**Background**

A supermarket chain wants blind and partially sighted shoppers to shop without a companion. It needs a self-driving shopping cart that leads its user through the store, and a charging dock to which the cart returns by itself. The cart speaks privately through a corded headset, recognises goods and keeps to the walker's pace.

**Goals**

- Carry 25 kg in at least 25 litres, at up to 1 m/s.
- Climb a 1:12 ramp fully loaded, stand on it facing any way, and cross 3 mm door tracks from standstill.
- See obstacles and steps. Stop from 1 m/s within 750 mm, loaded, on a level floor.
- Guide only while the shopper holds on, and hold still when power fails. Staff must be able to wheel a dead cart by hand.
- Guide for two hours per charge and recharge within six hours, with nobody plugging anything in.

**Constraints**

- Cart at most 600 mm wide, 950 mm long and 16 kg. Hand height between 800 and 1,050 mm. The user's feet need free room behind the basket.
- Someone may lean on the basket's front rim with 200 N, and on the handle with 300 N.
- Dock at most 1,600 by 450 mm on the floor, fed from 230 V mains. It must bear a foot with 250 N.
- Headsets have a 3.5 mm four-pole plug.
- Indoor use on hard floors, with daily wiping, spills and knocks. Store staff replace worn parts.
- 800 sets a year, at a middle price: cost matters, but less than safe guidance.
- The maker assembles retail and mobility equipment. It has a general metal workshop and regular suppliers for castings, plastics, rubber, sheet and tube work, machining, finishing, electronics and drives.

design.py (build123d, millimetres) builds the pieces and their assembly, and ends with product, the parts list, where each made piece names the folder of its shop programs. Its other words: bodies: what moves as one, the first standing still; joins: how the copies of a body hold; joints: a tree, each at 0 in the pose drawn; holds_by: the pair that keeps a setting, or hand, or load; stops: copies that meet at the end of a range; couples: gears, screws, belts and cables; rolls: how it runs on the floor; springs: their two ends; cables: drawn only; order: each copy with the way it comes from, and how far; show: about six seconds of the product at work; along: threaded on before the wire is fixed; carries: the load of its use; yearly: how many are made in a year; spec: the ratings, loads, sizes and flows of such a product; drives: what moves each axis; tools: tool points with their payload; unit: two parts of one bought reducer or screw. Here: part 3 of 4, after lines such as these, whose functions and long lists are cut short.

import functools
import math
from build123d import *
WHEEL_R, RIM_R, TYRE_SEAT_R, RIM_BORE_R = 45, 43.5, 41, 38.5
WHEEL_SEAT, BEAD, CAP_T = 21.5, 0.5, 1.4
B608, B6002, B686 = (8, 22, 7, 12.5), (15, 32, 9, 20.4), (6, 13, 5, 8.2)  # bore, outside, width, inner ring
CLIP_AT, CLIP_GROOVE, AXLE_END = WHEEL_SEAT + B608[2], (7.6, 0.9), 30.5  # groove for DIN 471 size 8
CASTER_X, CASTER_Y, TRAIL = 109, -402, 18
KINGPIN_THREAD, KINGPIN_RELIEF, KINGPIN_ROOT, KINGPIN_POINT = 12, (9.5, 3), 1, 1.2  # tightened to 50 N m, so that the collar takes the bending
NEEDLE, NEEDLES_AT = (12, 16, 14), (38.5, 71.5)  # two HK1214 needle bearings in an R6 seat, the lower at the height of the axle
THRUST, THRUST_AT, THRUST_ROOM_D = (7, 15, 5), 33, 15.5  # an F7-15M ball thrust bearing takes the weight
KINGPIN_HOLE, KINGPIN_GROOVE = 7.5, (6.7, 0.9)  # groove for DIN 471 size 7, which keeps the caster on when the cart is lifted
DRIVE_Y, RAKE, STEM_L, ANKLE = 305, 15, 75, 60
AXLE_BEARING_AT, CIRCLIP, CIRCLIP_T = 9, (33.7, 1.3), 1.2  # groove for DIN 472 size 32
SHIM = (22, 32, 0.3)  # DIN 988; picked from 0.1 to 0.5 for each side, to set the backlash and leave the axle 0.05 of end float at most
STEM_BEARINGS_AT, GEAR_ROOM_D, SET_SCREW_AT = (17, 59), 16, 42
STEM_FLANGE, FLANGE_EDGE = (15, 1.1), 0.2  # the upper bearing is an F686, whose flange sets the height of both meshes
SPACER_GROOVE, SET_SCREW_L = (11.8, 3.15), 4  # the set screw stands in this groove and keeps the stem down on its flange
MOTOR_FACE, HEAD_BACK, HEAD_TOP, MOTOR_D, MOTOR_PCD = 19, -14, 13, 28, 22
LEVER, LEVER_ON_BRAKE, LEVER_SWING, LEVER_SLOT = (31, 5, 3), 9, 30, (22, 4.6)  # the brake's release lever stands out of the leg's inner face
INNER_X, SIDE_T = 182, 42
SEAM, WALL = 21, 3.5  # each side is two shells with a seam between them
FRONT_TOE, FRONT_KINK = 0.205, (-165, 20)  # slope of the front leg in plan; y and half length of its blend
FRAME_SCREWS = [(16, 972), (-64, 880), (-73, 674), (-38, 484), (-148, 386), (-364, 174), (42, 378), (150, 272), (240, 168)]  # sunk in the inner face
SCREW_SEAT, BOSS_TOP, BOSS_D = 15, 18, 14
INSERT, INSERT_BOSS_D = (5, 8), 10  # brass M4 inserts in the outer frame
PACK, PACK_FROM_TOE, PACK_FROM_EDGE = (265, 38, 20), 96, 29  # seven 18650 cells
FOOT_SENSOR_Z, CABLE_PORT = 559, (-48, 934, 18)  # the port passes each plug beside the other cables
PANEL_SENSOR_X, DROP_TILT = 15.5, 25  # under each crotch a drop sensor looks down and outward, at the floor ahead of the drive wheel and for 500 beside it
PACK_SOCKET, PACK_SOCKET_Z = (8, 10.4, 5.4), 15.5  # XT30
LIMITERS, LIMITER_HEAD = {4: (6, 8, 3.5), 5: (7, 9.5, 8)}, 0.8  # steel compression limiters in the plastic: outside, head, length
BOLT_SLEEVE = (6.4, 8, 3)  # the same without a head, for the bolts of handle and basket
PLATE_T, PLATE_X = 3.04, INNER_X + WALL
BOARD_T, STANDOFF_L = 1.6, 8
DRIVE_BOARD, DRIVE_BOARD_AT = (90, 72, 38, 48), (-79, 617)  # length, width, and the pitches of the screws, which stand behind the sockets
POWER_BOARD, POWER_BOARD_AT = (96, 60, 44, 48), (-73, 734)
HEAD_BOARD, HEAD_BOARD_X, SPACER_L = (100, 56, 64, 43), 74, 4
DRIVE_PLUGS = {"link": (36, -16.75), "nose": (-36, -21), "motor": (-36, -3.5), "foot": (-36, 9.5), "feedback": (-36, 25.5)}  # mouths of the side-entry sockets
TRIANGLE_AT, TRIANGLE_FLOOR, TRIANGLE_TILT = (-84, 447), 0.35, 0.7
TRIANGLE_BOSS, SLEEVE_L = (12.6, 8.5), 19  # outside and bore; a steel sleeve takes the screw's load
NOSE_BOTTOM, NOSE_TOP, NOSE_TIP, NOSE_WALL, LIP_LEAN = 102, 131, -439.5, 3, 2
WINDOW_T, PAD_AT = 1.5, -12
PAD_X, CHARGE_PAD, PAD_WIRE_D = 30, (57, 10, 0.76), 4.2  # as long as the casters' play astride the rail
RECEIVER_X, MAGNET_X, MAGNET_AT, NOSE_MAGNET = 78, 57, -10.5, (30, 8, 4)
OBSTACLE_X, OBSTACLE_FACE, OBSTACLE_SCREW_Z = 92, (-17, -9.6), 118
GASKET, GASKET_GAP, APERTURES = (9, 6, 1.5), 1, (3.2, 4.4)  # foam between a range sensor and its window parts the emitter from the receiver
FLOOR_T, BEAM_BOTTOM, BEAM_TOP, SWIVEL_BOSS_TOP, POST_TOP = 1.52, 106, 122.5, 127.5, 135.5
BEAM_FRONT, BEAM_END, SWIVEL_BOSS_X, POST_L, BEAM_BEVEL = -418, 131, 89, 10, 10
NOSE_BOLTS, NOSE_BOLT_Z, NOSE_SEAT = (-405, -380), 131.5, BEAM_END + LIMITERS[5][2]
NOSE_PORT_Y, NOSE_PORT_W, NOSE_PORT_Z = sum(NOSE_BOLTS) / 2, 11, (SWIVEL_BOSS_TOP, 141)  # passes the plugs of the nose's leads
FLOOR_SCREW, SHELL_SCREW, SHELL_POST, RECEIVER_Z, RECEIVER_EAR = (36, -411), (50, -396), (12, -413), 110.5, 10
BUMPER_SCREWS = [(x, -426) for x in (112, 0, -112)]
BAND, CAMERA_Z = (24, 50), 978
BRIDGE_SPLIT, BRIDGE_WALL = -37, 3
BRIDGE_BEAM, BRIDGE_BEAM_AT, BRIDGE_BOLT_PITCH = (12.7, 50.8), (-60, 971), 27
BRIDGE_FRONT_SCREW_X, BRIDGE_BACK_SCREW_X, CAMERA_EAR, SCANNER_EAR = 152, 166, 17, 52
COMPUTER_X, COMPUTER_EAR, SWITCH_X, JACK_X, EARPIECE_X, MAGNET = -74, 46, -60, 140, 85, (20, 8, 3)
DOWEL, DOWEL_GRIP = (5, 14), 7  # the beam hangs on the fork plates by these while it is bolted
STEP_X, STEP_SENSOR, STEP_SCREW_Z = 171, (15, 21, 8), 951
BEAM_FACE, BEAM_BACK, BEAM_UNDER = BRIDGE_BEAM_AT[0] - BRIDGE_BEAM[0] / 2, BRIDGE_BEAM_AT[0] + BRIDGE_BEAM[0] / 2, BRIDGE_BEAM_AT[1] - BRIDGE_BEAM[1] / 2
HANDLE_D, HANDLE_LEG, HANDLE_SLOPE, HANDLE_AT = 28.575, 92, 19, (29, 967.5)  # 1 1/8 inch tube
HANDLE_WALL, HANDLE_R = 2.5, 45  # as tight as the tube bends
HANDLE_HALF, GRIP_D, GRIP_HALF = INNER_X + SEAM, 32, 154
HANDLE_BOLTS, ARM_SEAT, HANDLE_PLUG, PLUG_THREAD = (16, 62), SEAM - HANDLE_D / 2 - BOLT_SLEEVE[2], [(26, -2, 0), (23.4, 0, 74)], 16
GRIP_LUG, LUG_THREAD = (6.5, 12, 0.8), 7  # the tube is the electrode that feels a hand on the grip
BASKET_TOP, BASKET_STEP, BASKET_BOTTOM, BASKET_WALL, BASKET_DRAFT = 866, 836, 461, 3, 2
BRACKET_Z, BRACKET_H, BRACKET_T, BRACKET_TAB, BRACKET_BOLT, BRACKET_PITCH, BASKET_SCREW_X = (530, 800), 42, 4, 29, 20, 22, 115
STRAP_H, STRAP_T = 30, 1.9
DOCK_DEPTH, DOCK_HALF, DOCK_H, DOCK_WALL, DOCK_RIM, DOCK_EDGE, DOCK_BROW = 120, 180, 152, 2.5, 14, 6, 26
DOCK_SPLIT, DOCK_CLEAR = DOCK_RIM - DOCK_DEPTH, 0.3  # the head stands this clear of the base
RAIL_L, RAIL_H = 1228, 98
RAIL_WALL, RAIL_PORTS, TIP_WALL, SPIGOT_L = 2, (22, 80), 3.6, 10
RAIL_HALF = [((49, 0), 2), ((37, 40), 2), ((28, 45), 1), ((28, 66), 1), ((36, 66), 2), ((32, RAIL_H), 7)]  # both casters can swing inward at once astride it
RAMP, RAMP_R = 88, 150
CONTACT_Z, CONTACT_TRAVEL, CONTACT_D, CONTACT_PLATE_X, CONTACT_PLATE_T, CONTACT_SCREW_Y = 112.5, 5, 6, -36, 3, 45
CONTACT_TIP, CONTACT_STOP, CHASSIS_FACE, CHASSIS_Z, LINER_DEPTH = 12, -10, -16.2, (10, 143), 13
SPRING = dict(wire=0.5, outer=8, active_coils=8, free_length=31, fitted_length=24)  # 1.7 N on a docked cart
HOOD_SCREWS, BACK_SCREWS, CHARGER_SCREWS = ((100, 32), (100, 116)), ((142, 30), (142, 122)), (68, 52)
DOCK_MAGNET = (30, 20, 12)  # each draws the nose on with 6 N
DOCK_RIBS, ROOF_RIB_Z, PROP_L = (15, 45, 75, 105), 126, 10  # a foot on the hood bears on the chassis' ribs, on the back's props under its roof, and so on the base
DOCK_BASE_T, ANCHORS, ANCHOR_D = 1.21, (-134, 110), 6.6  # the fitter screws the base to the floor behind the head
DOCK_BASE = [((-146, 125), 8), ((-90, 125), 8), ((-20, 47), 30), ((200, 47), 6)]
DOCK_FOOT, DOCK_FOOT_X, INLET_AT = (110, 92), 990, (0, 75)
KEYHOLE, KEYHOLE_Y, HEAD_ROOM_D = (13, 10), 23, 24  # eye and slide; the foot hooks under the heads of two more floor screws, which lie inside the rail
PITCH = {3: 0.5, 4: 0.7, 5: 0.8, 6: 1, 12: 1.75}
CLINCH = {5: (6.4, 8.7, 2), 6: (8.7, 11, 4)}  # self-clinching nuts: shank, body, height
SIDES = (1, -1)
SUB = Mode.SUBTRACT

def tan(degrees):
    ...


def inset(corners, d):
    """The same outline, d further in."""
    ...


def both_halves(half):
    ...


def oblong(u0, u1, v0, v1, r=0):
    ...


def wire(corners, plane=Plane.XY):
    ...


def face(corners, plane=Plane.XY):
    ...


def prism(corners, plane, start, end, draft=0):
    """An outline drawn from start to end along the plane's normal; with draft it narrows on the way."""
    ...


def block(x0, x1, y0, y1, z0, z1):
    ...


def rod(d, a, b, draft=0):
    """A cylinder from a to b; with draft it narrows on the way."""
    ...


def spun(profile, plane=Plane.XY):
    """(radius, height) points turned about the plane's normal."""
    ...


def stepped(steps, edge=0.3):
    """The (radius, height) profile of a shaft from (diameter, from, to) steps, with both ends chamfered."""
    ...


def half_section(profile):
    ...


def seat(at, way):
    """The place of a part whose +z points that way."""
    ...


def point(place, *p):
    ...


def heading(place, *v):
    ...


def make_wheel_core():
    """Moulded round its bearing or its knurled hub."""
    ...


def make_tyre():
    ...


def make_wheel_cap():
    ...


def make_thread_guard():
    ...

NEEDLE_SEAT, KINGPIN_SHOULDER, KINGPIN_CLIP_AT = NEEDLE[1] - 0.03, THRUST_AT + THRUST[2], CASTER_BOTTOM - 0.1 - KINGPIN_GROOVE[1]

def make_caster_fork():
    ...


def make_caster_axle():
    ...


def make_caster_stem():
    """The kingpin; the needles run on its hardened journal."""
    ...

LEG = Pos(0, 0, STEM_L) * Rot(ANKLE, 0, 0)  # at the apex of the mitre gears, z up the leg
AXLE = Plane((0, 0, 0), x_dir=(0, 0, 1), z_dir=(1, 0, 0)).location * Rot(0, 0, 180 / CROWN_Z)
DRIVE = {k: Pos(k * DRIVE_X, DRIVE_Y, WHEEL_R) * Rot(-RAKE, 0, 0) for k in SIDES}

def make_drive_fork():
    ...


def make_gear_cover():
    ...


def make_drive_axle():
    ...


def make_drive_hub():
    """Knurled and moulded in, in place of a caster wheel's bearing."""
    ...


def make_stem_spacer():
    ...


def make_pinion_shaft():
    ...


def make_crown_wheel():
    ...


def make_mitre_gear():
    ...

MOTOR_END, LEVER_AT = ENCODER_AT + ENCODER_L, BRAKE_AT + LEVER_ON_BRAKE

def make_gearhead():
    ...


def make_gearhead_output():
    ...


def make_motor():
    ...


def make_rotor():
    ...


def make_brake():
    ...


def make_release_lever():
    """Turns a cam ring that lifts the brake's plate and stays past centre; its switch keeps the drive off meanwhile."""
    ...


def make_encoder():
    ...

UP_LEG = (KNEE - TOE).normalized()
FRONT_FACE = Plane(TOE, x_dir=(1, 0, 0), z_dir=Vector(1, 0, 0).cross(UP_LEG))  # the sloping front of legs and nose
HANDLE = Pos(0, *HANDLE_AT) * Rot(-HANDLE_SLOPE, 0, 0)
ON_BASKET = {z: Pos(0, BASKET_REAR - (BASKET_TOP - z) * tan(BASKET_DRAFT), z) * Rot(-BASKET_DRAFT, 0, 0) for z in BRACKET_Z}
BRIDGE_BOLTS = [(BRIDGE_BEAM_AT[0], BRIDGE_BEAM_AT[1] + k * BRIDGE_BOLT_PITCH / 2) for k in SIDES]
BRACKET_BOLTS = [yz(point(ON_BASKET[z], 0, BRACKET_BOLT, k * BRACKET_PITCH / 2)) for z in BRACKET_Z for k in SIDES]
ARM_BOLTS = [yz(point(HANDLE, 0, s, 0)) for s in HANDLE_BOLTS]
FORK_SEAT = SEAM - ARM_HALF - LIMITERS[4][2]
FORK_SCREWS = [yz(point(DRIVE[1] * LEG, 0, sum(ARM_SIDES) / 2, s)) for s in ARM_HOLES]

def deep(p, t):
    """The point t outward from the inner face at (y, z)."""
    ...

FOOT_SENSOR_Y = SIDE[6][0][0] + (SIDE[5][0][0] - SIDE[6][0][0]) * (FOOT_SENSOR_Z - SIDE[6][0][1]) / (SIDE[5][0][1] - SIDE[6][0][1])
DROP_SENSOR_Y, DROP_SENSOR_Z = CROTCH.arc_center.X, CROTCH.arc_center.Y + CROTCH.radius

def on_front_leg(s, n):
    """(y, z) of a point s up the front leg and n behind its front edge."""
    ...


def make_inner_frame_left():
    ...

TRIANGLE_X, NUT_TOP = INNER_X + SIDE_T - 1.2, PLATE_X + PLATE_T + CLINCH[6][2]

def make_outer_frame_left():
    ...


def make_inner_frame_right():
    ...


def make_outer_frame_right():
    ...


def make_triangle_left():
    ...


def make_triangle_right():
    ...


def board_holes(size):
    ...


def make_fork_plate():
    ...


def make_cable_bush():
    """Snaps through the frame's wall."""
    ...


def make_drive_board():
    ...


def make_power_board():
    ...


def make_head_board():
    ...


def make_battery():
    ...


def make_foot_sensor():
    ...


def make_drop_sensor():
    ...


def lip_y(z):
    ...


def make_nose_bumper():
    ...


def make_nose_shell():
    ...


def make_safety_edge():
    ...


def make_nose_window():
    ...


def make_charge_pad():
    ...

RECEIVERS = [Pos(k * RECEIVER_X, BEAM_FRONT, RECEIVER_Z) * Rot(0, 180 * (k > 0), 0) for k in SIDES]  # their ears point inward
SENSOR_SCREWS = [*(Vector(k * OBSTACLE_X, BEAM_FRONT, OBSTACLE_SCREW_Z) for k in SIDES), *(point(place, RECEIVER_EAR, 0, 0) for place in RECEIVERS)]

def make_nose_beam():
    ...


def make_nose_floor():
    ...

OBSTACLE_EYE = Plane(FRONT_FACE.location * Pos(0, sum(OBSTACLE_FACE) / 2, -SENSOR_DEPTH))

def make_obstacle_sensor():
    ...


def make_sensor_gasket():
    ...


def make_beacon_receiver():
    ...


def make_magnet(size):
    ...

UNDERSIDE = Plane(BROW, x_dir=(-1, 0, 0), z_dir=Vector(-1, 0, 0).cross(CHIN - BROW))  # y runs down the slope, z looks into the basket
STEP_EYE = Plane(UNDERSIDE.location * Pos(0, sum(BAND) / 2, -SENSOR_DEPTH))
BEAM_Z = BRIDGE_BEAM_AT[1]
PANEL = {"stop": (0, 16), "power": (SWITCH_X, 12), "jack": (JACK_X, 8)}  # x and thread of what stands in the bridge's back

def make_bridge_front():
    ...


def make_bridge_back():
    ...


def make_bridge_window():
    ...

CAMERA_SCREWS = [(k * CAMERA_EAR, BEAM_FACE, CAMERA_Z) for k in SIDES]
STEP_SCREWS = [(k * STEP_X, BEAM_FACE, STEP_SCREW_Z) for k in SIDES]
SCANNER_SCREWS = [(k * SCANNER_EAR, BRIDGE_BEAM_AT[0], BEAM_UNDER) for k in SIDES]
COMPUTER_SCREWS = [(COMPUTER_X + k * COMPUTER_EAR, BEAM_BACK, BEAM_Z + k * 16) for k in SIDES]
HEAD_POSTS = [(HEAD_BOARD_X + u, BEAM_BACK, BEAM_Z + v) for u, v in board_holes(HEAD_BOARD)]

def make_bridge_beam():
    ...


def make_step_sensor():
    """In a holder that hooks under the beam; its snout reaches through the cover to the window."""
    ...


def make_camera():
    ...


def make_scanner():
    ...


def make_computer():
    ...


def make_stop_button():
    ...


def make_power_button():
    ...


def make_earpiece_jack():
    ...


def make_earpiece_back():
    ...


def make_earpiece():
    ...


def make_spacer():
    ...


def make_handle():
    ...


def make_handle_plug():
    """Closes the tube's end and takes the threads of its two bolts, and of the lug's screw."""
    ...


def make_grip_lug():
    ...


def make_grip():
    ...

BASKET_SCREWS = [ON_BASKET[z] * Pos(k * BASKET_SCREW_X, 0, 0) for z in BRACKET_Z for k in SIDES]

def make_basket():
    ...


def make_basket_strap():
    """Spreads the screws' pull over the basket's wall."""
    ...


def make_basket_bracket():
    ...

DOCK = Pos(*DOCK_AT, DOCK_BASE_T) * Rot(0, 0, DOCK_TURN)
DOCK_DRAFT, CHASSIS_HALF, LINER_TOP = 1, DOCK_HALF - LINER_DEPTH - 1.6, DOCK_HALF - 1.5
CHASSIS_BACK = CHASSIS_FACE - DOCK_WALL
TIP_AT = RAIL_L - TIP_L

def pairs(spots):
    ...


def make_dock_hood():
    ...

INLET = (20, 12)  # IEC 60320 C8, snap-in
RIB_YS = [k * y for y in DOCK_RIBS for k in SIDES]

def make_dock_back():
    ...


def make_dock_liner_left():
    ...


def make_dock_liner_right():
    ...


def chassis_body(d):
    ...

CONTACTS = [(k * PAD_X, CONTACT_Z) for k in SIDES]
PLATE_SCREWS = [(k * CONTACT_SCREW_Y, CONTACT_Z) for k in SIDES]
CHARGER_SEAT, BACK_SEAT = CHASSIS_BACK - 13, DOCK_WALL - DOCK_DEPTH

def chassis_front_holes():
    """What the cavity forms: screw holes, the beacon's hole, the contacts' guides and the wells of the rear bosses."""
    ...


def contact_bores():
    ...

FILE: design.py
def chassis_ribs():
    """Outside, from the roof and the floor to 0.2 off the hood; inside, under the roof as far as the props."""
    rim, front, lean = DOCK_SPLIT + 0.2, -DOCK_BROW - 1, tan(DOCK_DRAFT)
    gap, ribs = DOCK_WALL + 0.2, []
    for y in RIB_YS:
        for low, high in ((DOCK_CLEAR + gap, CHASSIS_Z[0] + 2), (CHASSIS_Z[1] - 2, DOCK_H - gap)):
            way = math.copysign(lean, DOCK_H / 2 - low)
            ends = [wire(oblong(y - t / 2, y + t / 2, low + way * (x - DOCK_SPLIT), high + way * (x - DOCK_SPLIT)), Plane.YZ.offset(x)) for x, t in ((rim, 2.8), (front, 1.3))]
            ribs.append(Solid.make_loft(ends, ruled=True))
        ends = [wire(oblong(y - t / 2, y + t / 2, z, CHASSIS_Z[1] - 2), Plane.YZ.offset(x)) for x, t, z in ((CHASSIS_BACK + 1, 2.7, ROOF_RIB_Z), (DOCK_SPLIT + PROP_L + 0.5, 1.2, ROOF_RIB_Z + 2))]
        ribs.append(Solid.make_loft(ends, ruled=True))
    return ribs


@functools.cache
def make_dock_chassis():
    with BuildPart() as chassis:
        add(chassis_body(0))
        add(chassis_body(DOCK_WALL), mode=SUB)
        add(chassis_ribs())
        add([rod(13.8, (CHASSIS_BACK + 1, *p), (BACK_SEAT, *p), 0.9) for p in pairs(BACK_SCREWS)])
        add([rod(13.8, (CHASSIS_FACE - 1, *p), (x, *p), 0.7) for p in CONTACTS for x in (-DOCK_WALL - 1, CONTACT_PLATE_X)])
        add([rod(6.8, (CHASSIS_BACK + 1, *p), (CONTACT_PLATE_X, *p), 1) for p in PLATE_SCREWS] + [rod(8.8, (CHASSIS_BACK + 1, *p), (CHARGER_SEAT, *p), 1) for p in pairs([CHARGER_SCREWS])])
        add(chassis_front_holes() + contact_bores(), mode=SUB)
        add([rod(3.6, (BACK_SEAT, *p), (BACK_SEAT + 14.2, *p), 0.5) for p in pairs(BACK_SCREWS)] + [rod(3.6, (CHARGER_SEAT, *p), (CHASSIS_BACK, *p), 0.5) for p in pairs([CHARGER_SCREWS])], mode=SUB)
        add([rod(2.5, (CONTACT_PLATE_X, *p), (CHASSIS_BACK - 1, *p), 0.5) for p in PLATE_SCREWS], mode=SUB)
    return chassis.part


PLUNGER = [(3.5, CONTACT_PLATE_X - 7, CONTACT_PLATE_X + CONTACT_TRAVEL), (CONTACT_D, CONTACT_PLATE_X + CONTACT_TRAVEL, CONTACT_STOP - 2), (9, CONTACT_STOP - 2, CONTACT_STOP), (CONTACT_D, CONTACT_STOP, CONTACT_TIP)]
PLUNGER_NOSE = 2.5


@functools.cache
def make_contact_plunger():
    with BuildPart() as plunger:
        revolve(half_section(stepped(PLUNGER)[:-3] + [(CONTACT_D / 2, CONTACT_TIP, PLUNGER_NOSE), (0, CONTACT_TIP)]), Axis.Z)
    return plunger.part


def make_contact_spring():
    r, wire_d, length = SPRING["outer"] / 2, SPRING["wire"], SPRING["fitted_length"]
    with BuildPart() as spring:
        add(spun([(r - wire_d, 0), (r, 0), (r, length), (r - wire_d, length)]))
    return spring.part


@functools.cache
def make_contact_plate():
    with BuildPart() as plate:
        with BuildSketch():
            RectangleRounded(2 * CONTACT_SCREW_Y + 14, 16, 3)
            with GridLocations(2 * PAD_X, 0, 2, 1):
                Circle(2, mode=SUB)
            with GridLocations(2 * CONTACT_SCREW_Y, 0, 2, 1):
                Circle(1.7, mode=SUB)
        extrude(amount=CONTACT_PLATE_T)
    return plate.part


def make_charger():
    y, z = CHARGER_SCREWS
    with BuildPart() as charger:
        add(prism(oblong(-60, 60, z - 23, z + 23, 4), Plane.YZ, CHASSIS_BACK - 2, CHASSIS_BACK - 34))
        add(block(CHARGER_SEAT - 2.5, CHARGER_SEAT, -y - 6, y + 6, z - 7, z + 7))
        add([rod(4.6, (CHARGER_SEAT + 1, *p), (CHARGER_SEAT - 3, *p)) for p in pairs([CHARGER_SCREWS])], mode=SUB)
    return charger.part


def make_beacon():
    with BuildPart() as beacon:
        add([block(-9, 0, -8, 8, -7, 7), rod(8, (0, 0, 0), (DOCK_WALL + 2, 0, 0))])
    return beacon.part


def make_mains_inlet():
    w, h = INLET[0] / 2, INLET[1] / 2
    barb = [((-2, 0), 0), ((-2, w + 2), 0), ((0, w + 2), 0), ((0, w), 0), ((DOCK_WALL, w), 0), ((DOCK_WALL, w + 0.6), 0), ((DOCK_WALL + 5, w), 0), ((16, w), 0), ((16, 0), 0)]
    with BuildPart() as inlet:
        extrude(face(barb[1:-1] + [((x, -y), r) for (x, y), r in barb[-2:0:-1]]), h, both=True)
        add([rod(8, (-2, k * 3.8, 0), (12, k * 3.8, 0)) for k in SIDES], mode=SUB)
        add([rod(2.4, (1, k * 4.3, 0), (13, k * 4.3, 0)) for k in SIDES])
    return inlet.part


@functools.cache
def make_dock_base():
    with BuildPart() as base:
        with BuildSketch():
            add(face([((x, -y), r) for (x, y), r in DOCK_BASE] + DOCK_BASE[::-1]))
            with Locations(*((ANCHORS[0], k * ANCHORS[1]) for k in SIDES)):
                Circle(ANCHOR_D / 2, mode=SUB)
        extrude(amount=DOCK_BASE_T)
    return base.part


@functools.cache
def make_dock_foot():
    eye, slide = KEYHOLE
    with BuildPart() as foot:
        with BuildSketch():
            RectangleRounded(*DOCK_FOOT, 6)
            with GridLocations(0, 2 * KEYHOLE_Y, 1, 2):
                SlotCenterToCenter(slide, ANCHOR_D, mode=SUB)
                with Locations((slide / 2, 0)):
                    Circle(eye / 2, mode=SUB)
        extrude(amount=DOCK_BASE_T)
    return foot.part


def rail_section():
    with BuildSketch() as section:
        add(face(both_halves(RAIL_HALF)))
        add(face(inset(both_halves(RAIL_HALF), RAIL_WALL)), mode=SUB)
        with Locations((0, RAIL_H / 2)):
            Rectangle(RAIL_WALL, RAIL_H - RAIL_WALL)  # web with two screw ports
        with Locations(*((0, z) for z in RAIL_PORTS)):
            Circle(1.7 + RAIL_WALL + 0.3)
            Circle(1.7, mode=SUB)
    return section.face()


@functools.cache
def make_rail():
    with BuildPart() as rail:
        extrude(Plane.YZ.offset(CHASSIS_FACE) * rail_section(), TIP_AT - CHASSIS_FACE, dir=(1, 0, 0))
        add([rod(HEAD_ROOM_D, (DOCK_FOOT_X, k * KEYHOLE_Y, 0), (DOCK_FOOT_X, k * KEYHOLE_Y, RAIL_WALL + 1)) for k in SIDES], mode=SUB)
    return rail.part


def tip_body(d):
    start = TIP_AT - (SPIGOT_L + 1 if d else 0)
    ramp = [((TIP_AT - 90, -20), 0), ((RAIL_L - 0.3, -20), 0), ((RAIL_L, 4), 2), ((RAIL_L - RAMP, RAIL_H - 0.8), RAMP_R), ((TIP_AT - 90, RAIL_H + 1.8), 0)]
    return prism(inset(both_halves(RAIL_HALF), d), Plane.YZ, start, RAIL_L + 1, 0.55) & prism(inset(ramp, d), Plane.XZ, -80, 80)


@functools.cache
def make_rail_tip():
    with BuildPart() as tip:
        add(tip_body(0))
        add(prism(inset(both_halves(RAIL_HALF), RAIL_WALL + 0.1), Plane.YZ, TIP_AT, TIP_AT - SPIGOT_L, 0.55))
        add(tip_body(TIP_WALL), mode=SUB)
        add(prism(oblong(-1.4, 1.4, -5, RAIL_H + 5), Plane.YZ, TIP_AT, TIP_AT - SPIGOT_L - 1, -1), mode=SUB)  # clears the rail's web
    return tip.part


# ---------------------------------------------------------------- standard parts

HEADS = {"ISO4762": {3: (5.5, 3), 4: (7, 4), 5: (8.5, 5)}, "ISO7380": {4: (7.6, 2.2), 5: (9.5, 2.75), 6: (10.5, 3.3)}, "ISO7045": {3: (5.6, 2.4), 4: (8, 3.1)}, "TAPPING": {2.9: (5.5, 2.4), 4.2: (8, 3.5)}}


@functools.cache
def screw(kind, d, length):
    across, high = HEADS[kind][d]
    with BuildPart() as part:
        revolve(half_section([(0, -length), (0.4 * d, -length), (d / 2, 0.1 * d - length), (d / 2, 0), (across / 2, 0), (across / 2, high, 0.3 if kind == "ISO4762" else 0.8 * high), (0, high)]), Axis.Z)
        with BuildSketch(Plane.XY.offset(high)):
            RegularPolygon(d / 3, 6, major_radius=False)
        extrude(amount=-0.6 * high, mode=SUB)
    return part.part


def ring(bore, outside, z0, z1):
    with BuildPart() as part:
        add(spun([(bore / 2, z0), (outside / 2, z0), (outside / 2, z1), (bore / 2, z1)]))
    return part.part


def bearing(size):
    """Its inner and its outer ring."""
    bore, outside, width, inner = size
    return ring(bore, inner, 0, width), ring(inner + 0.1, outside, 0, width)


def thrust_bearing():
    """Its shaft washer and, with the balls, its housing washer."""
    bore, outside, high = THRUST
    return ring(bore, outside - 0.2, high - 1.5, high), ring(bore + 0.2, outside, 0, high - 1.5)


def flanged_ring():
    """The outer ring of an F686."""
    _, outside, width, inner = B686
    with BuildPart() as part:
        add([ring(inner + 0.1, outside, 0, width), ring(inner + 0.1, STEM_FLANGE[0], width - STEM_FLANGE[1], width)])
    return part.part


def limiter(d):
    """Its head lies on z = 0."""
    outside, head, length = LIMITERS[d]
    with BuildPart() as part:
        add([ring(d + 0.3, outside, -length, 0), ring(d + 0.3, head, 0, LIMITER_HEAD)])
    return part.part


def make_dowel():
    with BuildPart() as pin:
        revolve(half_section(stepped([(DOWEL[0], 0, DOWEL[1])], 0.6)), Axis.Z)
    return pin.part


def clinch_nut(d):
    shank, body, high = CLINCH[d]
    with BuildPart() as nut:
        add(spun([(d / 2, -0.9), (shank / 2, -0.9), (shank / 2, 0), (body / 2, 0), (body / 2, high), (d / 2, high)]))
    return nut.part


def thin_nut(d, flats, high):
    with BuildPart() as nut:
        with BuildSketch():
            RegularPolygon(flats / 2, 6, major_radius=False)
            Circle(d / 2, mode=SUB)
        extrude(amount=high)
    return nut.part


def open_ring(bore, outside, thick, gap):
    with BuildPart() as clip:
        add(ring(bore, outside, 0, thick))
        add(block(0, outside, -gap / 2, gap / 2, 0, thick), mode=SUB)
    return clip.part


def make_set_screw():
    with BuildPart() as part:
        add(rod(3, (0, 0, 0), (0, 0, -SET_SCREW_L)))
    return part.part


# ---------------------------------------------------------------- places; left comes before right

def sided(k, p):
    return Vector(k * p[0], p[1], p[2]) if isinstance(p, tuple) else Vector(k * p.X, p.Y, p.Z)


def on_frames(spots, t, way):
    """Places at depth t in both frames, facing outward (1) or inward (-1)."""
    return [seat(sided(k, deep(p, t)), (k * way, 0, 0)) for k in SIDES for p in spots]


def twins(axles):
    return [axle * flip for axle in axles for flip in (Pos(), Rot(180, 0, 0))]


def in_dock(x, spots, way):
    return [DOCK * Plane((x, *p), x_dir=(0, 1, 0), z_dir=(way, 0, 0)).location for p in spots]


def shifted(places, z):
    return [place * Pos(0, 0, z) for place in places]


CASTERS = [Pos(k * CASTER_X, CASTER_Y, 0) for k in SIDES]
CASTER_AXLES = [caster * Pos(0, -TRAIL, WHEEL_R) * Rot(0, 90, 0) for caster in CASTERS]
DRIVES = [DRIVE[k] for k in SIDES]
DRIVE_AXLES = [drive * AXLE for drive in DRIVES]
WHEELS = twins(CASTER_AXLES + DRIVE_AXLES)

STEM_BEARINGS, FLANGED_BEARINGS = (shifted(DRIVES, z) for z in STEM_BEARINGS_AT)
MITRES = [drive * Pos(0, 0, STEM_L) * Rot(180, 0, 0) for drive in DRIVES] + [drive * LEG * Rot(0, 0, -90) for drive in DRIVES]
MOTORS = shifted(MITRES[2:], MOTOR_FACE)
BRAKES = [motor * Rot(0, 0, -90 * k) for motor, k in zip(MOTORS, SIDES)]  # the levers point inward
MOTOR_SCREWS = [drive * LEG * seat((k * MOTOR_PCD / 2, 0, HEAD_BACK), (0, 0, -1)) for drive in DRIVES for k in SIDES]
GEAR_COVERS = [drive * LEG * Plane((0, HEAD_TOP, 0), x_dir=(-1, 0, 0), z_dir=(0, 1, 0)).location for drive in DRIVES]

PLATE_TOP, BOARD_SEAT = WALL + PLATE_T, WALL + STANDOFF_L
DRIVE_BOARDS = [Plane((k * (INNER_X + BOARD_SEAT), *DRIVE_BOARD_AT), x_dir=(0, 0, 1), z_dir=(k, 0, 0)).location for k in SIDES]
POWER_BOARD_PLACE = Plane((INNER_X + BOARD_SEAT, *POWER_BOARD_AT), x_dir=(0, 0, 1), z_dir=(1, 0, 0)).location
HEAD_BOARD_PLACE = Plane((HEAD_BOARD_X, BEAM_BACK + SPACER_L, BEAM_Z), x_dir=(-1, 0, 0), z_dir=(0, 1, 0)).location
BOARD_POSTS = [board * Pos(*p) for board, size in ((POWER_BOARD_PLACE, POWER_BOARD), (DRIVE_BOARDS[0], DRIVE_BOARD), (DRIVE_BOARDS[1], DRIVE_BOARD)) for p in board_holes(size)]
PACK_ENDS = [deep(on_front_leg(s, PACK_FROM_EDGE), WALL) for s in (PACK_FROM_TOE, PACK_FROM_TOE + PACK[0])]
BATTERIES = [Plane(sided(k, (PACK_ENDS[0] + PACK_ENDS[1]) / 2), x_dir=sided(k, PACK_ENDS[1] - PACK_ENDS[0]), z_dir=(k, -FRONT_TOE, 0)).location for k in SIDES]
FOOT_SENSORS = [Pos(k * (INNER_X + PANEL_SENSOR_X), FOOT_SENSOR_Y, FOOT_SENSOR_Z) for k in SIDES]
DROP_SENSORS = [Pos(k * (INNER_X + PANEL_SENSOR_X), DROP_SENSOR_Y, DROP_SENSOR_Z) * Rot(0, 0, 90 - 90 * k) * Rot(-90, 0, 0) for k in SIDES]

NOSE_SEATS = [seat((k * NOSE_SEAT, y, NOSE_BOLT_Z), (k, 0, 0)) for k in SIDES for y in NOSE_BOLTS]
CHARGE_PADS = [FRONT_FACE.location * Pos(k * PAD_X, PAD_AT) for k in SIDES]
PANEL_SEATS = {name: seat((x, 0, BEAM_Z), (0, 1, 0)) for name, (x, _) in PANEL.items()}
EARPIECE = Plane((EARPIECE_X, 0, BEAM_Z), x_dir=(1, 0, 0), z_dir=(0, 1, 0)).location
NOSE_MAGNETS = [FRONT_FACE.location * Pos(k * MAGNET_X, MAGNET_AT, -NOSE_WALL) * Rot(180, 0, 0) for k in SIDES]
GASKETS = [Pos(k * x, 0, 0) * eye.location for x, eye in ((OBSTACLE_X, OBSTACLE_EYE), (STEP_X, STEP_EYE)) for k in SIDES]
STRAPS = [place * Plane.XZ.offset(BASKET_WALL).location for place in ON_BASKET.values()]
BASKET_SEATS = [strap * Pos(k * BASKET_SCREW_X, 0, STRAP_T) for strap in STRAPS for k in SIDES]
HANDLE_ENDS = [HANDLE * Plane((k * HANDLE_HALF, 0, 0), x_dir=(-k, 0, 0), z_dir=(0, 1, 0)).location for k in SIDES]
GRIP_LUG_PLACE = HANDLE * Plane((HANDLE_HALF, HANDLE_PLUG[0][1], 0), x_dir=(0, 0, -1), z_dir=(0, -1, 0)).location
UNIT_SCREWS = [seat(Vector(p) + Vector(way) * 2, way) for spots, way in ((SENSOR_SCREWS + CAMERA_SCREWS + STEP_SCREWS, (0, -1, 0)), (SCANNER_SCREWS, (0, 0, -1)), (COMPUTER_SCREWS, (0, 1, 0))) for p in spots]
DOCK_SCREWS = in_dock(CHASSIS_BACK, pairs(HOOD_SCREWS), -1) + in_dock(CHARGER_SEAT - 2.5, pairs([CHARGER_SCREWS]), -1) + in_dock(-DOCK_DEPTH, pairs(BACK_SCREWS), -1)
LONG_DOCK_SCREWS = in_dock(CHASSIS_BACK, [(0, z) for z in RAIL_PORTS], -1)


def under_floor(*spots):
    return [seat((*p, BEAM_BOTTOM - FLOOR_T), (0, 0, -1)) for p in spots]


def mirror_pair(spot):
    return [(k * spot[0], spot[1]) for k in SIDES]


if __name__ == "__main__":
    inner_608, outer_608 = bearing(B608)
    inner_6002, outer_6002 = bearing(B6002)
    inner_686, outer_686 = bearing(B686)
    shaft_washer, housing_washer = thrust_bearing()
    seats_608 = shifted(WHEELS[:4], WHEEL_SEAT)
    seats_6002 = shifted(WHEELS[4:], AXLE_BEARING_AT)
    wheel_clip, circlip = open_ring(CLIP_GROOVE[0], 11, 0.8, 1.5), open_ring(28, CIRCLIP[0], CIRCLIP_T, 6)
    swivel_clip, bolt_sleeve = open_ring(KINGPIN_GROOVE[0], 10, 0.8, 1.5), ring(*BOLT_SLEEVE[:2], 0, BOLT_SLEEVE[2])
    clinch_m5, clinch_m6 = clinch_nut(5), clinch_nut(6)
    assembly = Compound(children=[
        Pos() * make_inner_frame_left(),  # Inner frame left-1
        Pos() * make_inner_frame_right(),  # Inner frame right-1
        Pos() * make_outer_frame_left(),  # Outer frame left-1
        Pos() * make_outer_frame_right(),  # Outer frame right-1
        *[place * ring(4, INSERT[0], -INSERT[1], 0) for place in on_frames(FRAME_SCREWS, BOSS_TOP, -1)],  # Frame insert
        *[place * screw("ISO7380", 4, 10) for place in on_frames(FRAME_SCREWS, SCREW_SEAT, -1)],  # Frame screw
        *[Plane.YZ.offset(x).location * make_fork_plate() for x in (PLATE_X, -PLATE_X - PLATE_T)],  # Fork plate
        *[place * clinch_m6 for place in on_frames([TRIANGLE_AT], PLATE_TOP, 1)],  # Plate nut
        *[place * make_cable_bush() for place in on_frames([CABLE_PORT[:2]], WALL, 1)],  # Cable bush
        Pos() * make_triangle_left(),  # Triangle left-1
        Pos() * make_triangle_right(),  # Triangle right-1
        *[place * ring(6.4, 8, 0, SLEEVE_L) for place in on_frames([TRIANGLE_AT], NUT_TOP - INNER_X, 1)],  # Triangle sleeve
        *[place * screw("ISO7380", 6, 25) for place in on_frames([TRIANGLE_AT], NUT_TOP + SLEEVE_L - INNER_X, 1)],  # Triangle screw
        *[place * ring(3, 4.2, 0, STANDOFF_L) for place in shifted(BOARD_POSTS, -STANDOFF_L)],  # Standoff
        *[place * screw("ISO7045", 3, 6) for place in shifted(BOARD_POSTS, BOARD_T)],  # Board screw
        POWER_BOARD_PLACE * make_power_board(),  # Power board-1
        *[place * make_drive_board() for place in DRIVE_BOARDS],  # Drive board
        *[place * make_battery() for place in BATTERIES],  # Battery
        *[place * make_foot_sensor() for place in FOOT_SENSORS],  # Foot sensor
        *[place * make_drop_sensor() for place in DROP_SENSORS],  # Drop sensor

        *[place * make_wheel_core() for place in WHEELS],  # Wheel core
        *[place * make_tyre() for place in WHEELS],  # Tyre
        *[place * make_wheel_cap() for place in WHEELS],  # Wheel cap
        *[place * make_thread_guard() for place in WHEELS],  # Thread guard
        *[place * wheel_clip for place in shifted(WHEELS, CLIP_AT)],  # Wheel circlip
        *[place * inner_608 for place in seats_608],  # Caster bearing inner ring
        *[place * outer_608 for place in seats_608],  # Caster bearing outer ring
        *[place * make_caster_fork() for place in CASTERS],  # Caster fork
        *[place * make_caster_axle() for place in CASTER_AXLES],  # Caster axle
        *[place * make_caster_stem() for place in CASTERS],  # Caster stem
        *[place * Pos(0, 0, z) * ring(NEEDLE[0] + 0.03, NEEDLE[1], 0, NEEDLE[2]) for place in CASTERS for z in NEEDLES_AT],  # Needle bearing
        *[place * shaft_washer for place in shifted(CASTERS, THRUST_AT)],  # Thrust bearing shaft washer
        *[place * housing_washer for place in shifted(CASTERS, THRUST_AT)],  # Thrust bearing housing washer
        *[place * swivel_clip for place in shifted(CASTERS, KINGPIN_CLIP_AT)],  # Swivel circlip

        *[place * make_drive_fork() for place in DRIVES],  # Drive fork
        *[place * make_drive_axle() for place in DRIVE_AXLES],  # Drive axle
        *[place * make_crown_wheel() for place in DRIVE_AXLES],  # Crown wheel
        *[place * make_drive_hub() for place in WHEELS[4:]],  # Drive hub
        *[place * inner_6002 for place in seats_6002],  # Axle bearing inner ring
        *[place * outer_6002 for place in seats_6002],  # Axle bearing outer ring
        *[place * ring(SHIM[0], SHIM[1] - 0.1, 0, SHIM[2]) for place in shifted(seats_6002, B6002[2])],  # Shim
        *[place * circlip for place in shifted(seats_6002, B6002[2] + SHIM[2])],  # Circlip
        *[place * make_pinion_shaft() for place in DRIVES],  # Pinion shaft
        *[place * make_stem_spacer() for place in DRIVES],  # Stem spacer
        *[place * inner_686 for place in STEM_BEARINGS],  # Stem bearing inner ring
        *[place * outer_686 for place in STEM_BEARINGS],  # Stem bearing outer ring
        *[place * inner_686 for place in FLANGED_BEARINGS],  # Flanged bearing inner ring
        *[place * flanged_ring() for place in FLANGED_BEARINGS],  # Flanged bearing outer ring
        *[place * seat((0, SPACER_GROOVE[0] / 2 + SET_SCREW_L, SET_SCREW_AT), (0, 1, 0)) * make_set_screw() for place in DRIVES],  # Set screw
        *[place * make_mitre_gear() for place in MITRES],  # Mitre gear
        *[place * make_gear_cover() for place in GEAR_COVERS],  # Gear cover
        *[place * make_gearhead() for place in MOTORS],  # Gearhead
        *[place * make_gearhead_output() for place in MOTORS],  # Gearhead output
        *[place * make_motor() for place in MOTORS],  # Motor
        *[place * make_rotor() for place in MOTORS],  # Rotor
        *[place * make_brake() for place in BRAKES],  # Brake
        *[place * Rot(0, 0, -LEVER_SWING / 2) * make_release_lever() for place in BRAKES],  # Release lever
        *[place * make_encoder() for place in MOTORS],  # Encoder
        *[place * screw("ISO4762", 3, 40) for place in MOTOR_SCREWS],  # Motor screw
        *[place * limiter(4) for place in on_frames(FORK_SCREWS, FORK_SEAT, -1)],  # Fork limiter
        *[place * screw("ISO4762", 4, 12) for place in on_frames(FORK_SCREWS, FORK_SEAT - LIMITER_HEAD, -1)],  # Fork screw

        Pos() * make_nose_beam(),  # Nose beam-1
        Pos() * make_nose_shell(),  # Nose shell-1
        Pos() * make_nose_bumper(),  # Nose bumper-1
        Pos(0, lip_y(NOSE_BOTTOM), NOSE_BOTTOM) * Rot(-LIP_LEAN, 0, 0) * make_safety_edge(),  # Safety edge-1
        Pos() * make_nose_floor(),  # Nose floor-1
        FRONT_FACE.offset(-WINDOW_T).location * make_nose_window(),  # Nose window-1
        *[place * make_charge_pad() for place in CHARGE_PADS],  # Charge pad
        *[place * make_magnet(NOSE_MAGNET) for place in NOSE_MAGNETS],  # Nose magnet
        *[Pos(k * OBSTACLE_X, 0, 0) * make_obstacle_sensor() for k in SIDES],  # Obstacle sensor
        *[place * make_sensor_gasket() for place in GASKETS],  # Sensor gasket
        *[place * make_beacon_receiver() for place in RECEIVERS],  # Beacon receiver
        *[place * screw("ISO7045", 3, 8) for place in UNIT_SCREWS],  # Unit screw
        *[place * screw("ISO7380", 4, 8) for place in under_floor(*mirror_pair(FLOOR_SCREW))],  # Floor screw
        *[place * screw("TAPPING", 2.9, 9.5) for place in under_floor(*mirror_pair(SHELL_SCREW), *BUMPER_SCREWS)],  # Shell screw
        *[place * limiter(5) for place in NOSE_SEATS],  # Nose limiter
        *[place * screw("ISO4762", 5, 20) for place in shifted(NOSE_SEATS, LIMITER_HEAD)],  # Nose bolt

        Pos() * make_bridge_beam(),  # Bridge beam-1
        *[place * make_dowel() for place in on_frames([BRIDGE_BEAM_AT], -DOWEL_GRIP, 1)],  # Bridge dowel
        Pos() * make_bridge_front(),  # Bridge front-1
        Pos() * make_bridge_back(),  # Bridge back-1
        UNDERSIDE.offset(-WINDOW_T).location * make_bridge_window(),  # Bridge window-1
        *[place * screw("ISO7380", 6, 20) for place in on_frames(BRIDGE_BOLTS, PLATE_TOP, 1)],  # Bridge bolt
        *[seat((k * BRIDGE_FRONT_SCREW_X, BEAM_BACK, BEAM_Z), (0, 1, 0)) * screw("TAPPING", 4.2, 25) for k in SIDES],  # Bridge front screw
        *[seat((k * BRIDGE_BACK_SCREW_X, BEAM_BACK + 3, BEAM_Z), (0, 1, 0)) * screw("ISO7045", 4, 10) for k in SIDES],  # Bridge back screw
        Pos(0, BEAM_FACE, CAMERA_Z) * make_camera(),  # Camera-1
        Pos() * make_scanner(),  # Scanner-1
        *[Pos(k * STEP_X, 0, 0) * make_step_sensor() for k in SIDES],  # Step sensor
        Pos(COMPUTER_X, BEAM_BACK, BEAM_Z) * make_computer(),  # Computer-1
        HEAD_BOARD_PLACE * make_head_board(),  # Head board-1
        *[seat(p, (0, 1, 0)) * make_spacer() for p in HEAD_POSTS],  # Board spacer
        *[seat(p, (0, 1, 0)) * Pos(0, 0, SPACER_L + BOARD_T) * screw("ISO7045", 3, 12) for p in HEAD_POSTS],  # Head board screw
        PANEL_SEATS["stop"] * make_stop_button(),  # Stop button-1
        PANEL_SEATS["power"] * make_power_button(),  # Power button-1
        PANEL_SEATS["jack"] * make_earpiece_jack(),  # Earpiece jack-1
        PANEL_SEATS["stop"] * Pos(0, 0, -BRIDGE_WALL - 8) * thin_nut(16, 24, 8),  # Stop button nut-1
        PANEL_SEATS["power"] * Pos(0, 0, -BRIDGE_WALL - 6) * thin_nut(12, 18, 6),  # Power button nut-1
        PANEL_SEATS["jack"] * Pos(0, 0, -BRIDGE_WALL - 4) * thin_nut(8, 13, 4),  # Jack nut-1
        EARPIECE * make_earpiece(),  # Earpiece-1
        EARPIECE * make_earpiece_back(),  # Earpiece back-1
        EARPIECE * Rot(180, 0, 0) * make_magnet(MAGNET),  # Magnet-1
        HANDLE * make_handle(),  # Handle-1
        HANDLE * Pos(0, HANDLE_LEG + HANDLE_R, 0) * make_grip(),  # Grip-1
        *[place * make_handle_plug() for place in HANDLE_ENDS],  # Handle plug
        GRIP_LUG_PLACE * make_grip_lug(),  # Grip lug-1
        GRIP_LUG_PLACE * Pos(0, 0, GRIP_LUG[2]) * screw("ISO7045", 3, 6),  # Lug screw-1
        *[place * bolt_sleeve for place in on_frames(ARM_BOLTS, ARM_SEAT, 1)],  # Handle sleeve
        *[place * screw("ISO7380", 6, 20) for place in on_frames(ARM_BOLTS, ARM_SEAT, -1)],  # Handle bolt

        Pos() * make_basket(),  # Basket-1
        *[place * make_basket_bracket() for place in ON_BASKET.values()],  # Basket bracket
        *[place * clinch_m5 for place in on_frames(BRACKET_BOLTS, -BRACKET_T, -1)],  # Bracket nut
        *[place * screw("ISO7380", 5, 16) for place in on_frames(BRACKET_BOLTS, PLATE_TOP, 1)],  # Bracket bolt
        *[place * seat((0, BRACKET_T, 0), (0, 1, 0)) * clinch_m6 for place in BASKET_SCREWS],  # Basket nut
        *[place * bolt_sleeve for place in shifted(BASKET_SEATS, -STRAP_T - BASKET_WALL)],  # Basket sleeve
        *[place * make_basket_strap() for place in STRAPS],  # Basket strap
        *[place * screw("ISO7380", 6, 16) for place in BASKET_SEATS],  # Basket screw

        DOCK * make_dock_hood(),  # Dock hood-1
        DOCK * make_dock_back(),  # Dock back-1
        DOCK * make_dock_chassis(),  # Dock chassis-1
        DOCK * make_dock_liner_left(),  # Dock liner left-1
        DOCK * make_dock_liner_right(),  # Dock liner right-1
        DOCK * make_rail(),  # Rail-1
        DOCK * make_rail_tip(),  # Rail tip-1
        DOCK * Pos(0, 0, -DOCK_BASE_T) * make_dock_base(),  # Dock base-1
        DOCK * Pos(DOCK_FOOT_X, 0, -DOCK_BASE_T) * make_dock_foot(),  # Dock foot-1
        *[place * make_magnet(DOCK_MAGNET) for place in in_dock(-DOCK_WALL, pairs([(MAGNET_X, CONTACT_Z)]), -1)],  # Dock magnet
        *[place * make_contact_plunger() for place in in_dock(0, CONTACTS, 1)],  # Contact plunger
        *[place * make_contact_spring() for place in in_dock(CONTACT_PLATE_X, CONTACTS, 1)],  # Contact spring
        in_dock(CONTACT_PLATE_X, [(0, CONTACT_Z)], -1)[0] * make_contact_plate(),  # Contact plate-1
        *[place * screw("TAPPING", 2.9, 9.5) for place in in_dock(CONTACT_PLATE_X - CONTACT_PLATE_T, PLATE_SCREWS, -1)],  # Contact screw
        DOCK * make_charger(),  # Charger-1
        DOCK * Pos(CHASSIS_BACK, 0, CONTACT_Z) * make_beacon(),  # Beacon-1
        DOCK * Pos(-DOCK_DEPTH, *INLET_AT) * make_mains_inlet(),  # Mains inlet-1
        *[place * screw("TAPPING", 4.2, 13) for place in DOCK_SCREWS],  # Dock screw
        *[place * screw("TAPPING", 4.2, 16) for place in LONG_DOCK_SCREWS],  # Long dock screw
    ])


# ---------------------------------------------------------------- product

WHITE, GREY, BLACK, DEEP_RED, ORANGE, TAN = "#f1efec plastic", "#454445 plastic", "#1c1c1e plastic", "#221416 plastic", "#c9652e plastic", "#e0a164 plastic"
GEARMOTOR = "brushless DC motor 28 mm, 24 V 50 W, with planetary gearbox 5.2:1, spring-applied brake with release lever and switch, and absolute magnetic encoder with PWM and AB outputs"
HEADSET = "wired ear-hook earpiece with microphone and steel back, 32 ohms"
RANGER = "multizone time-of-flight range sensor 3.3 V 0.1 A, I2C with enable line, 67 x 53 degrees, 30 readings a second"
HAND = {1: "left", 2: "right"}
X, Y, Z = Vector(1, 0, 0), Vector(0, 1, 0), Vector(0, 0, 1)
DOCK_X, DOCK_Y = heading(DOCK, 1, 0, 0), heading(DOCK, 0, 1, 0)


def xyz(v):
    return [round(c, 4) for c in v]


def copies(name, *numbers):
    return [f"{name}-{n}" for n in numbers]


def each(n, *names):
    return [f"{name}-{n}" for name in names]


def span(first, count):
    return range(first, first + count)


def made(material, finish, *names, **words):
    return {name: {"folder": name.lower().replace(" ", "_"), "material": material, "finish": finish, **words} for name in names}


def bought(what, *names, **words):
    return {name: {"bought": what, **words} for name in names}


def panel_thread(name):
    return [{"male": True, "d": PANEL[name][1], "pitch": 1, "from": [0, 0, 0], "to": [0, 0, -14]}]


def kingpin_thread(male, x, y, z0, z1):
    return {"male": male, "d": KINGPIN_THREAD, "pitch": PITCH[KINGPIN_THREAD], "from": [x, y, z0], "to": [x, y, z1]}


def hinge(name, on, place):
    return {"name": name, "type": "hinge", "on": on, "moves": name, "at": xyz(place.position), "axis": xyz(heading(place, 0, 0, 1))}


def put(names, way=None, travel=40, **words):
    return {"put": [names] if isinstance(names, str) else names, **({"from": xyz(way), "travel": travel} if way else {}), **words}


def group(name, *steps):
    return {"group": name, "steps": list(steps)}


def rings(name, n):
    return each(n, f"{name} inner ring", f"{name} outer ring")


def wheel_steps(n):
    """Wheel n is moulded round its bearing or hub, goes onto its axle, and is clipped and capped."""
    out = heading(WHEELS[n - 1], 0, 0, 1)
    middle = rings("Caster bearing", n) if n <= 4 else f"Drive hub-{n - 4}"
    return [group(f"wheel {n}", put(middle), put(f"Wheel core-{n}", out, 20), put(f"Tyre-{n}", in_place="poured"),
                  put(f"Thread guard-{n}", -out, 10)),
            put(f"@wheel {n}", out, 30), put(f"Wheel circlip-{n}", out, 10), put(f"Wheel cap-{n}", out, 10)]


def caster_steps(n):
    a, b = 2 * n - 1, 2 * n
    return group(f"caster {n}", put(f"Caster fork-{n}"), put(f"Caster axle-{n}", X, 45), put(each(n, "Thrust bearing shaft washer", "Thrust bearing housing washer"), Z, 60),
                 put(f"Needle bearing-{a}", Z, 55), put(f"Needle bearing-{b}", Z, 20), put(f"Caster stem-{n}", Z, 65), put(f"Swivel circlip-{n}", -Z, 10), *wheel_steps(a), *wheel_steps(b))


def drive_steps(n):
    up, leg, a, b = heading(DRIVES[n - 1], 0, 0, 1), heading(MOTORS[n - 1], 0, 0, 1), 2 * n - 1, 2 * n
    return group(
        f"drive {n}", put(f"Drive fork-{n}"),
        group(f"stem {n}", put(f"Pinion shaft-{n}"), put(rings("Stem bearing", n), up, 60), put(f"Stem spacer-{n}", up, 55), put(rings("Flanged bearing", n), up, 15), put(f"Mitre gear-{n}", up, 12)),
        put(f"@stem {n}", up, 95), put(f"Set screw-{n}", heading(DRIVES[n - 1], 0, 1, 0), 6),
        group(f"axle {n}", put(f"Drive axle-{n}"), put(f"Crown wheel-{n}", X, 35)), put(f"@axle {n}", X, 55),
        put(rings("Axle bearing", a), X, 25), put(rings("Axle bearing", b), -X, 25), put(f"Shim-{a}", X, 15), put(f"Shim-{b}", -X, 15), put(f"Circlip-{a}", X, 15), put(f"Circlip-{b}", -X, 15),
        group(f"gearmotor {n}", put(each(n, "Gearhead", "Gearhead output", "Motor", "Rotor", "Brake", "Release lever", "Encoder")), put(f"Mitre gear-{n + 2}", -leg, 12)),
        put(f"@gearmotor {n}", leg, 70), put(copies("Motor screw", a, b), -leg, 45), put(f"Gear cover-{n}", heading(GEAR_COVERS[n - 1], 0, 0, 1), 10), *wheel_steps(a + 4), *wheel_steps(b + 4))


def frame_steps(n):
    """An inner frame goes over the nose's leads and is bolted on; its plate follows, with the boards."""
    out, bolts = X * SIDES[n - 1], (2 * n - 1, 2 * n)
    posts, boards = (span(1, 8), ["Power board-1", "Drive board-1"]) if n == 1 else (span(9, 4), ["Drive board-2"])
    return [put(f"Inner frame {HAND[n]}-1", out, 60), put(copies("Nose limiter", *bolts), out), put(copies("Nose bolt", *bolts), out), put(f"Cable bush-{n}", out),
            group(f"plate {n}", put(f"Fork plate-{n}"), put(f"Plate nut-{n}", out, 10), put(copies("Standoff", *posts), -out, 12), put(boards, out, 20), put(copies("Board screw", *posts), out, 10)),
            put(f"@plate {n}", out)]


def side_steps(n):
    """One side is fitted out from the outside."""
    out, screws = X * SIDES[n - 1], (2 * n - 1, 2 * n)
    return [put(f"Battery-{n}", out), put(each(n, "Foot sensor", "Drop sensor"), out), put(copies("Fork limiter", *screws), -out), drive_steps(n), put(f"@drive {n}", out, 80), put(copies("Fork screw", *screws), -out)]


def closing_steps(n):
    """A side is closed last, once all leads are plugged in."""
    out, hand, first = X * SIDES[n - 1], HAND[n], len(FRAME_SCREWS) * (n - 1)
    return [group(f"cover {n}", put(f"Outer frame {hand}-1"), put(copies("Frame insert", *span(first + 1, len(FRAME_SCREWS))), -out, 15)), put(f"@cover {n}", out, 60),
            *(put(copies("Frame screw", *(first + i for i in numbers)), path=[xyz(out * -60), xyz(way * 500)]) for numbers, way in (((1, 2, 3, 4, 7, 8, 9), Y), ((5, 6), -Y))),
            put(f"Triangle {hand}-1", out), put(f"Triangle sleeve-{n}", out), put(f"Triangle screw-{n}", out)]


def bracket_steps(n):
    back = heading(ON_BASKET[BRACKET_Z[n - 1]], 0, 1, 0)
    return [group(f"bracket {n}", put(f"Basket bracket-{n}"), put(copies("Bracket nut", 2 * n - 1, 2 * n), -X, 10), put(copies("Bracket nut", 2 * n + 3, 2 * n + 4), X, 10), put(copies("Basket nut", 2 * n - 1, 2 * n), back, 10)),
            put(f"@bracket {n}", Y, 120), put(copies("Bracket bolt", 2 * n - 1, 2 * n), X)]


INTO_BASKET = [xyz(heading(BASKET_SEATS[0], 0, 0, 60)), [0, 0, 400]]
ORDER = [
    put("Nose beam-1"), put(copies("Obstacle sensor", 1, 2) + copies("Beacon receiver", 1, 2), -Y, 15), put(copies("Unit screw", *span(1, 4)), -Y, 25), put(copies("Sensor gasket", 1, 2), FRONT_FACE.z_dir, 10),
    put("Nose floor-1", -Z), put(copies("Floor screw", 1, 2), -Z, 15),
    *frame_steps(1),
    group("bridge", put("Bridge beam-1"), put("Bridge dowel-1", X, 15), put("Bridge dowel-2", -X, 15), put(["Camera-1", *copies("Step sensor", 1, 2)], -Y, 20), put(copies("Unit screw", *span(5, 4)), -Y, 15),
          put(copies("Sensor gasket", 3, 4), UNDERSIDE.z_dir, 10), put("Scanner-1", -Z, 20), put(copies("Unit screw", 9, 10), -Z, 15), put("Computer-1", Y, 20), put(copies("Unit screw", 11, 12), Y, 30),
          put(copies("Board spacer", *span(1, 4)), Y, 10), put("Head board-1", Y, 20), put(copies("Head board screw", *span(1, 4)), Y, 20),
          put("Bridge front-1", -Y, 60), put(copies("Bridge front screw", 1, 2), Y), put("Bridge window-1", UNDERSIDE.z_dir, 10)),
    put("@bridge", -X), put(copies("Bridge bolt", 1, 2), X), *bracket_steps(1), *bracket_steps(2),  # each cross member is bolted to the left frame as it comes
    *frame_steps(2), put(copies("Bridge bolt", 3, 4), -X), put(copies("Bracket bolt", *span(5, 4)), -X),
    group("handlebar", put("Handle-1"), put("Grip-1", in_place="poured"),
          put(copies("Handle plug", 1, 2), heading(HANDLE, 0, -1, 0), 90), put("Grip lug-1", heading(HANDLE, 0, -1, 0), 10), put("Lug screw-1", heading(HANDLE, 0, -1, 0), 10)),
    put("@handlebar", heading(HANDLE, 0, 1, 0), 130),
    *(put(copies(name, 2 * n - 1, 2 * n), X * -k, 30) for n, k in zip(HAND, SIDES) for name in ("Handle sleeve", "Handle bolt")),
    *side_steps(1), *side_steps(2),
    group("panel", put("Bridge back-1"), put(each(1, "Stop button", "Power button", "Earpiece jack"), Y), put(each(1, "Stop button nut", "Power button nut", "Jack nut"), -Y), put("Magnet-1", Y)),
    put("@panel", Y, 60), put(copies("Bridge back screw", 1, 2), Y, 70),
    group("basket", put("Basket-1"), put(copies("Basket sleeve", *span(1, 4)), heading(BASKET_SEATS[0], 0, 0, -1), 10)),
    put("@basket", -Y, 300), put(copies("Basket strap", 1, 2), path=INTO_BASKET), put(copies("Basket screw", *span(1, 4)), path=INTO_BASKET),
    # What wears or gets knocked goes on last, and so comes off alone
    *closing_steps(1), *closing_steps(2), put(each(1, "Earpiece", "Earpiece back"), Y, 20),
    put("Nose shell-1", Z, 60), put(copies("Shell screw", 1, 2), -Z, 15),
    group("bumper", put("Nose bumper-1"), put("Nose window-1", (FRONT_FACE.z_dir + UP_LEG * 0.65).normalized(), 10), put(copies("Charge pad", 1, 2), FRONT_FACE.z_dir, 10),
          put(copies("Nose magnet", 1, 2), path=[xyz(FRONT_FACE.z_dir * -4), xyz(Z * -20)]), put("Safety edge-1", -Y, 10)),
    put("@bumper", -Y, 100), put(copies("Shell screw", 3, 4, 5), -Z, 15), caster_steps(1), caster_steps(2), put("@caster 1", -Z), put("@caster 2", -Z),

    group("dock", put("Dock hood-1"), put(copies("Dock magnet", 1, 2), -DOCK_X, 110), put("Dock liner left-1", DOCK_Y, 130), put("Dock liner right-1", -DOCK_Y, 130),
          put("Dock chassis-1", -DOCK_X, 110), put(copies("Dock screw", *span(1, 4)), -DOCK_X, 110), put("Rail-1", DOCK_X), put(copies("Long dock screw", 1, 2), -DOCK_X, 110), put("Rail tip-1", DOCK_X),
          put("Beacon-1", -DOCK_X, 110), put(copies("Contact plunger", 1, 2), -DOCK_X, 130), put(copies("Contact spring", 1, 2), -DOCK_X, 110), put("Contact plate-1", -DOCK_X, 90), put(copies("Contact screw", 1, 2), -DOCK_X, 90),
          put("Charger-1", -DOCK_X, 110), put(copies("Dock screw", 5, 6), -DOCK_X, 110), put("Dock back-1", -DOCK_X), put("Mains inlet-1", -DOCK_X, 20), put(copies("Dock screw", *span(7, 4)), -DOCK_X, 20),
          put(each(1, "Dock base", "Dock foot"), -Z, 10)),
    put("@dock", Z, 160),
]

def cable(d, *points, finish="black rubber", last="frame"):
    """A cable through these points; at each it heads from the one before to the one after."""
    points = [Vector(p) for p in points]
    ways = [((b - p).normalized() if b != p else b - p) + ((p - a).normalized() if a != p else p - a) for a, p, b in zip(points[:1] + points, points, points[1:] + points[-1:])]
    return {"d": d, "finish": finish, "through": [[body, xyz(p), xyz(way.normalized())] for body, p, way in zip(["frame"] * (len(points) - 1) + [last], points, ways)]}


def plug(board, at, into=3):
    """A point in a socket, and one straight out of it."""
    return [point(board, at[0] + math.copysign(1, at[0]) * d, at[1], BOARD_T + 3) for d in (-into, 8)]


def inside(k, *spots):
    """Points (y, z, depth) in the left (1) or right (-1) frame."""
    return [sided(k, deep((y, z), t)) for y, z, t in spots]


def out_of_nose(k, aside=0):
    """From the top of the nose beam, round the back of a swivel and through the port into that front leg."""
    way = [(72, -409, 125), (83, -396, 125), (97, -381, 123), (110, -380, 128), (117, -388, 131.5), (126, NOSE_PORT_Y, 132), (NOSE_SEAT, NOSE_PORT_Y, 134), (NOSE_SEAT + 12, NOSE_PORT_Y + 8, 146)]
    return [sided(k, (x, y + aside * (x < 80), z + aside * (x > 80))) for x, y, z in way]


def up_front_leg(k, n):
    """Over the battery to the fork, n behind the leg's front edge."""
    return inside(k, *((*on_front_leg(s, back), t) for s, back, t in ((58, n - 8, 21), (90, n - 3, 27), (220, n, 27), (360, n, 27), (405, n, 17))))


def from_battery(k):
    pack = BATTERIES[k < 0]
    return [point(pack, PACK[0] / 2 + d, 0, PACK_SOCKET_Z) for d in (-PACK_SOCKET[0], 15)] + inside(k, (-150, 462, 18), (-122, 514, 18), (-118, 560, 18), (-114, 640, 18))


def through_port(y, z, outside=22):
    """From the left frame into the bridge; y and z count from the middle of the port."""
    y, z = y + CABLE_PORT[0], z + CABLE_PORT[1]
    return [Vector(INNER_X + t, y, z - drop) for t, drop in ((outside, 30), (outside - 3, 7), (5, 0), (-6, 0))]


def over_bridge(y, z):
    """From the right frame to the left, behind the scanner."""
    half = through_port(y, z) + [Vector(130, CABLE_PORT[0] + y + 4, CABLE_PORT[1] + z), Vector(70, CABLE_PORT[0] + y + 16, CABLE_PORT[1] + z)]
    return [sided(-1, p) for p in half] + half[::-1]


def down_rear_leg(k, socket, n):
    """From a drive board to the end of its gearmotor, n off the motor's axis."""
    lead, end = plug(DRIVE_BOARDS[k < 0], DRIVE_PLUGS[socket]), [point(DRIVE[k] * LEG, 0, n, MOTOR_FACE + MOTOR_END + d) for d in (25, 0)]
    return lead + inside(k, (lead[1].Y, 556, 21), (-63 + n, 485 + n, 20), (-5 + n, 425 + n, 21), (62 + n, 385 + n, 22), (150 + n, 296 + n, 22)) + end


def sensor_links():
    """From each obstacle sensor to the receiver beside it, and from one receiver to the other behind the bumper's middle boss."""
    y, z = BEAM_FRONT - 6.5, RECEIVER_Z - 2
    half = [(RECEIVER_X - 6, y, z), (60, y + 0.5, z), (12, BEAM_FRONT - 2.2, z)]
    return [*(cable(2.5, (k * (OBSTACLE_X - GASKET[0] / 2), y, z), (k * (RECEIVER_X + 6), y, z)) for k in SIDES), cable(2.5, *half, *(sided(-1, p) for p in half[::-1]))]


def drop_lead(k):
    """From a drop sensor up to the foot sensor, which passes it on."""
    place = DROP_SENSORS[k < 0]
    return [point(place, 0, -12, 0), point(place, 0, -20, 0), *inside(k, (-70, 405, 12), (-64, 450, 10), (-57, 495, 10), (-47, 535, 14)), point(FOOT_SENSORS[k < 0], 0, -8, -7)]
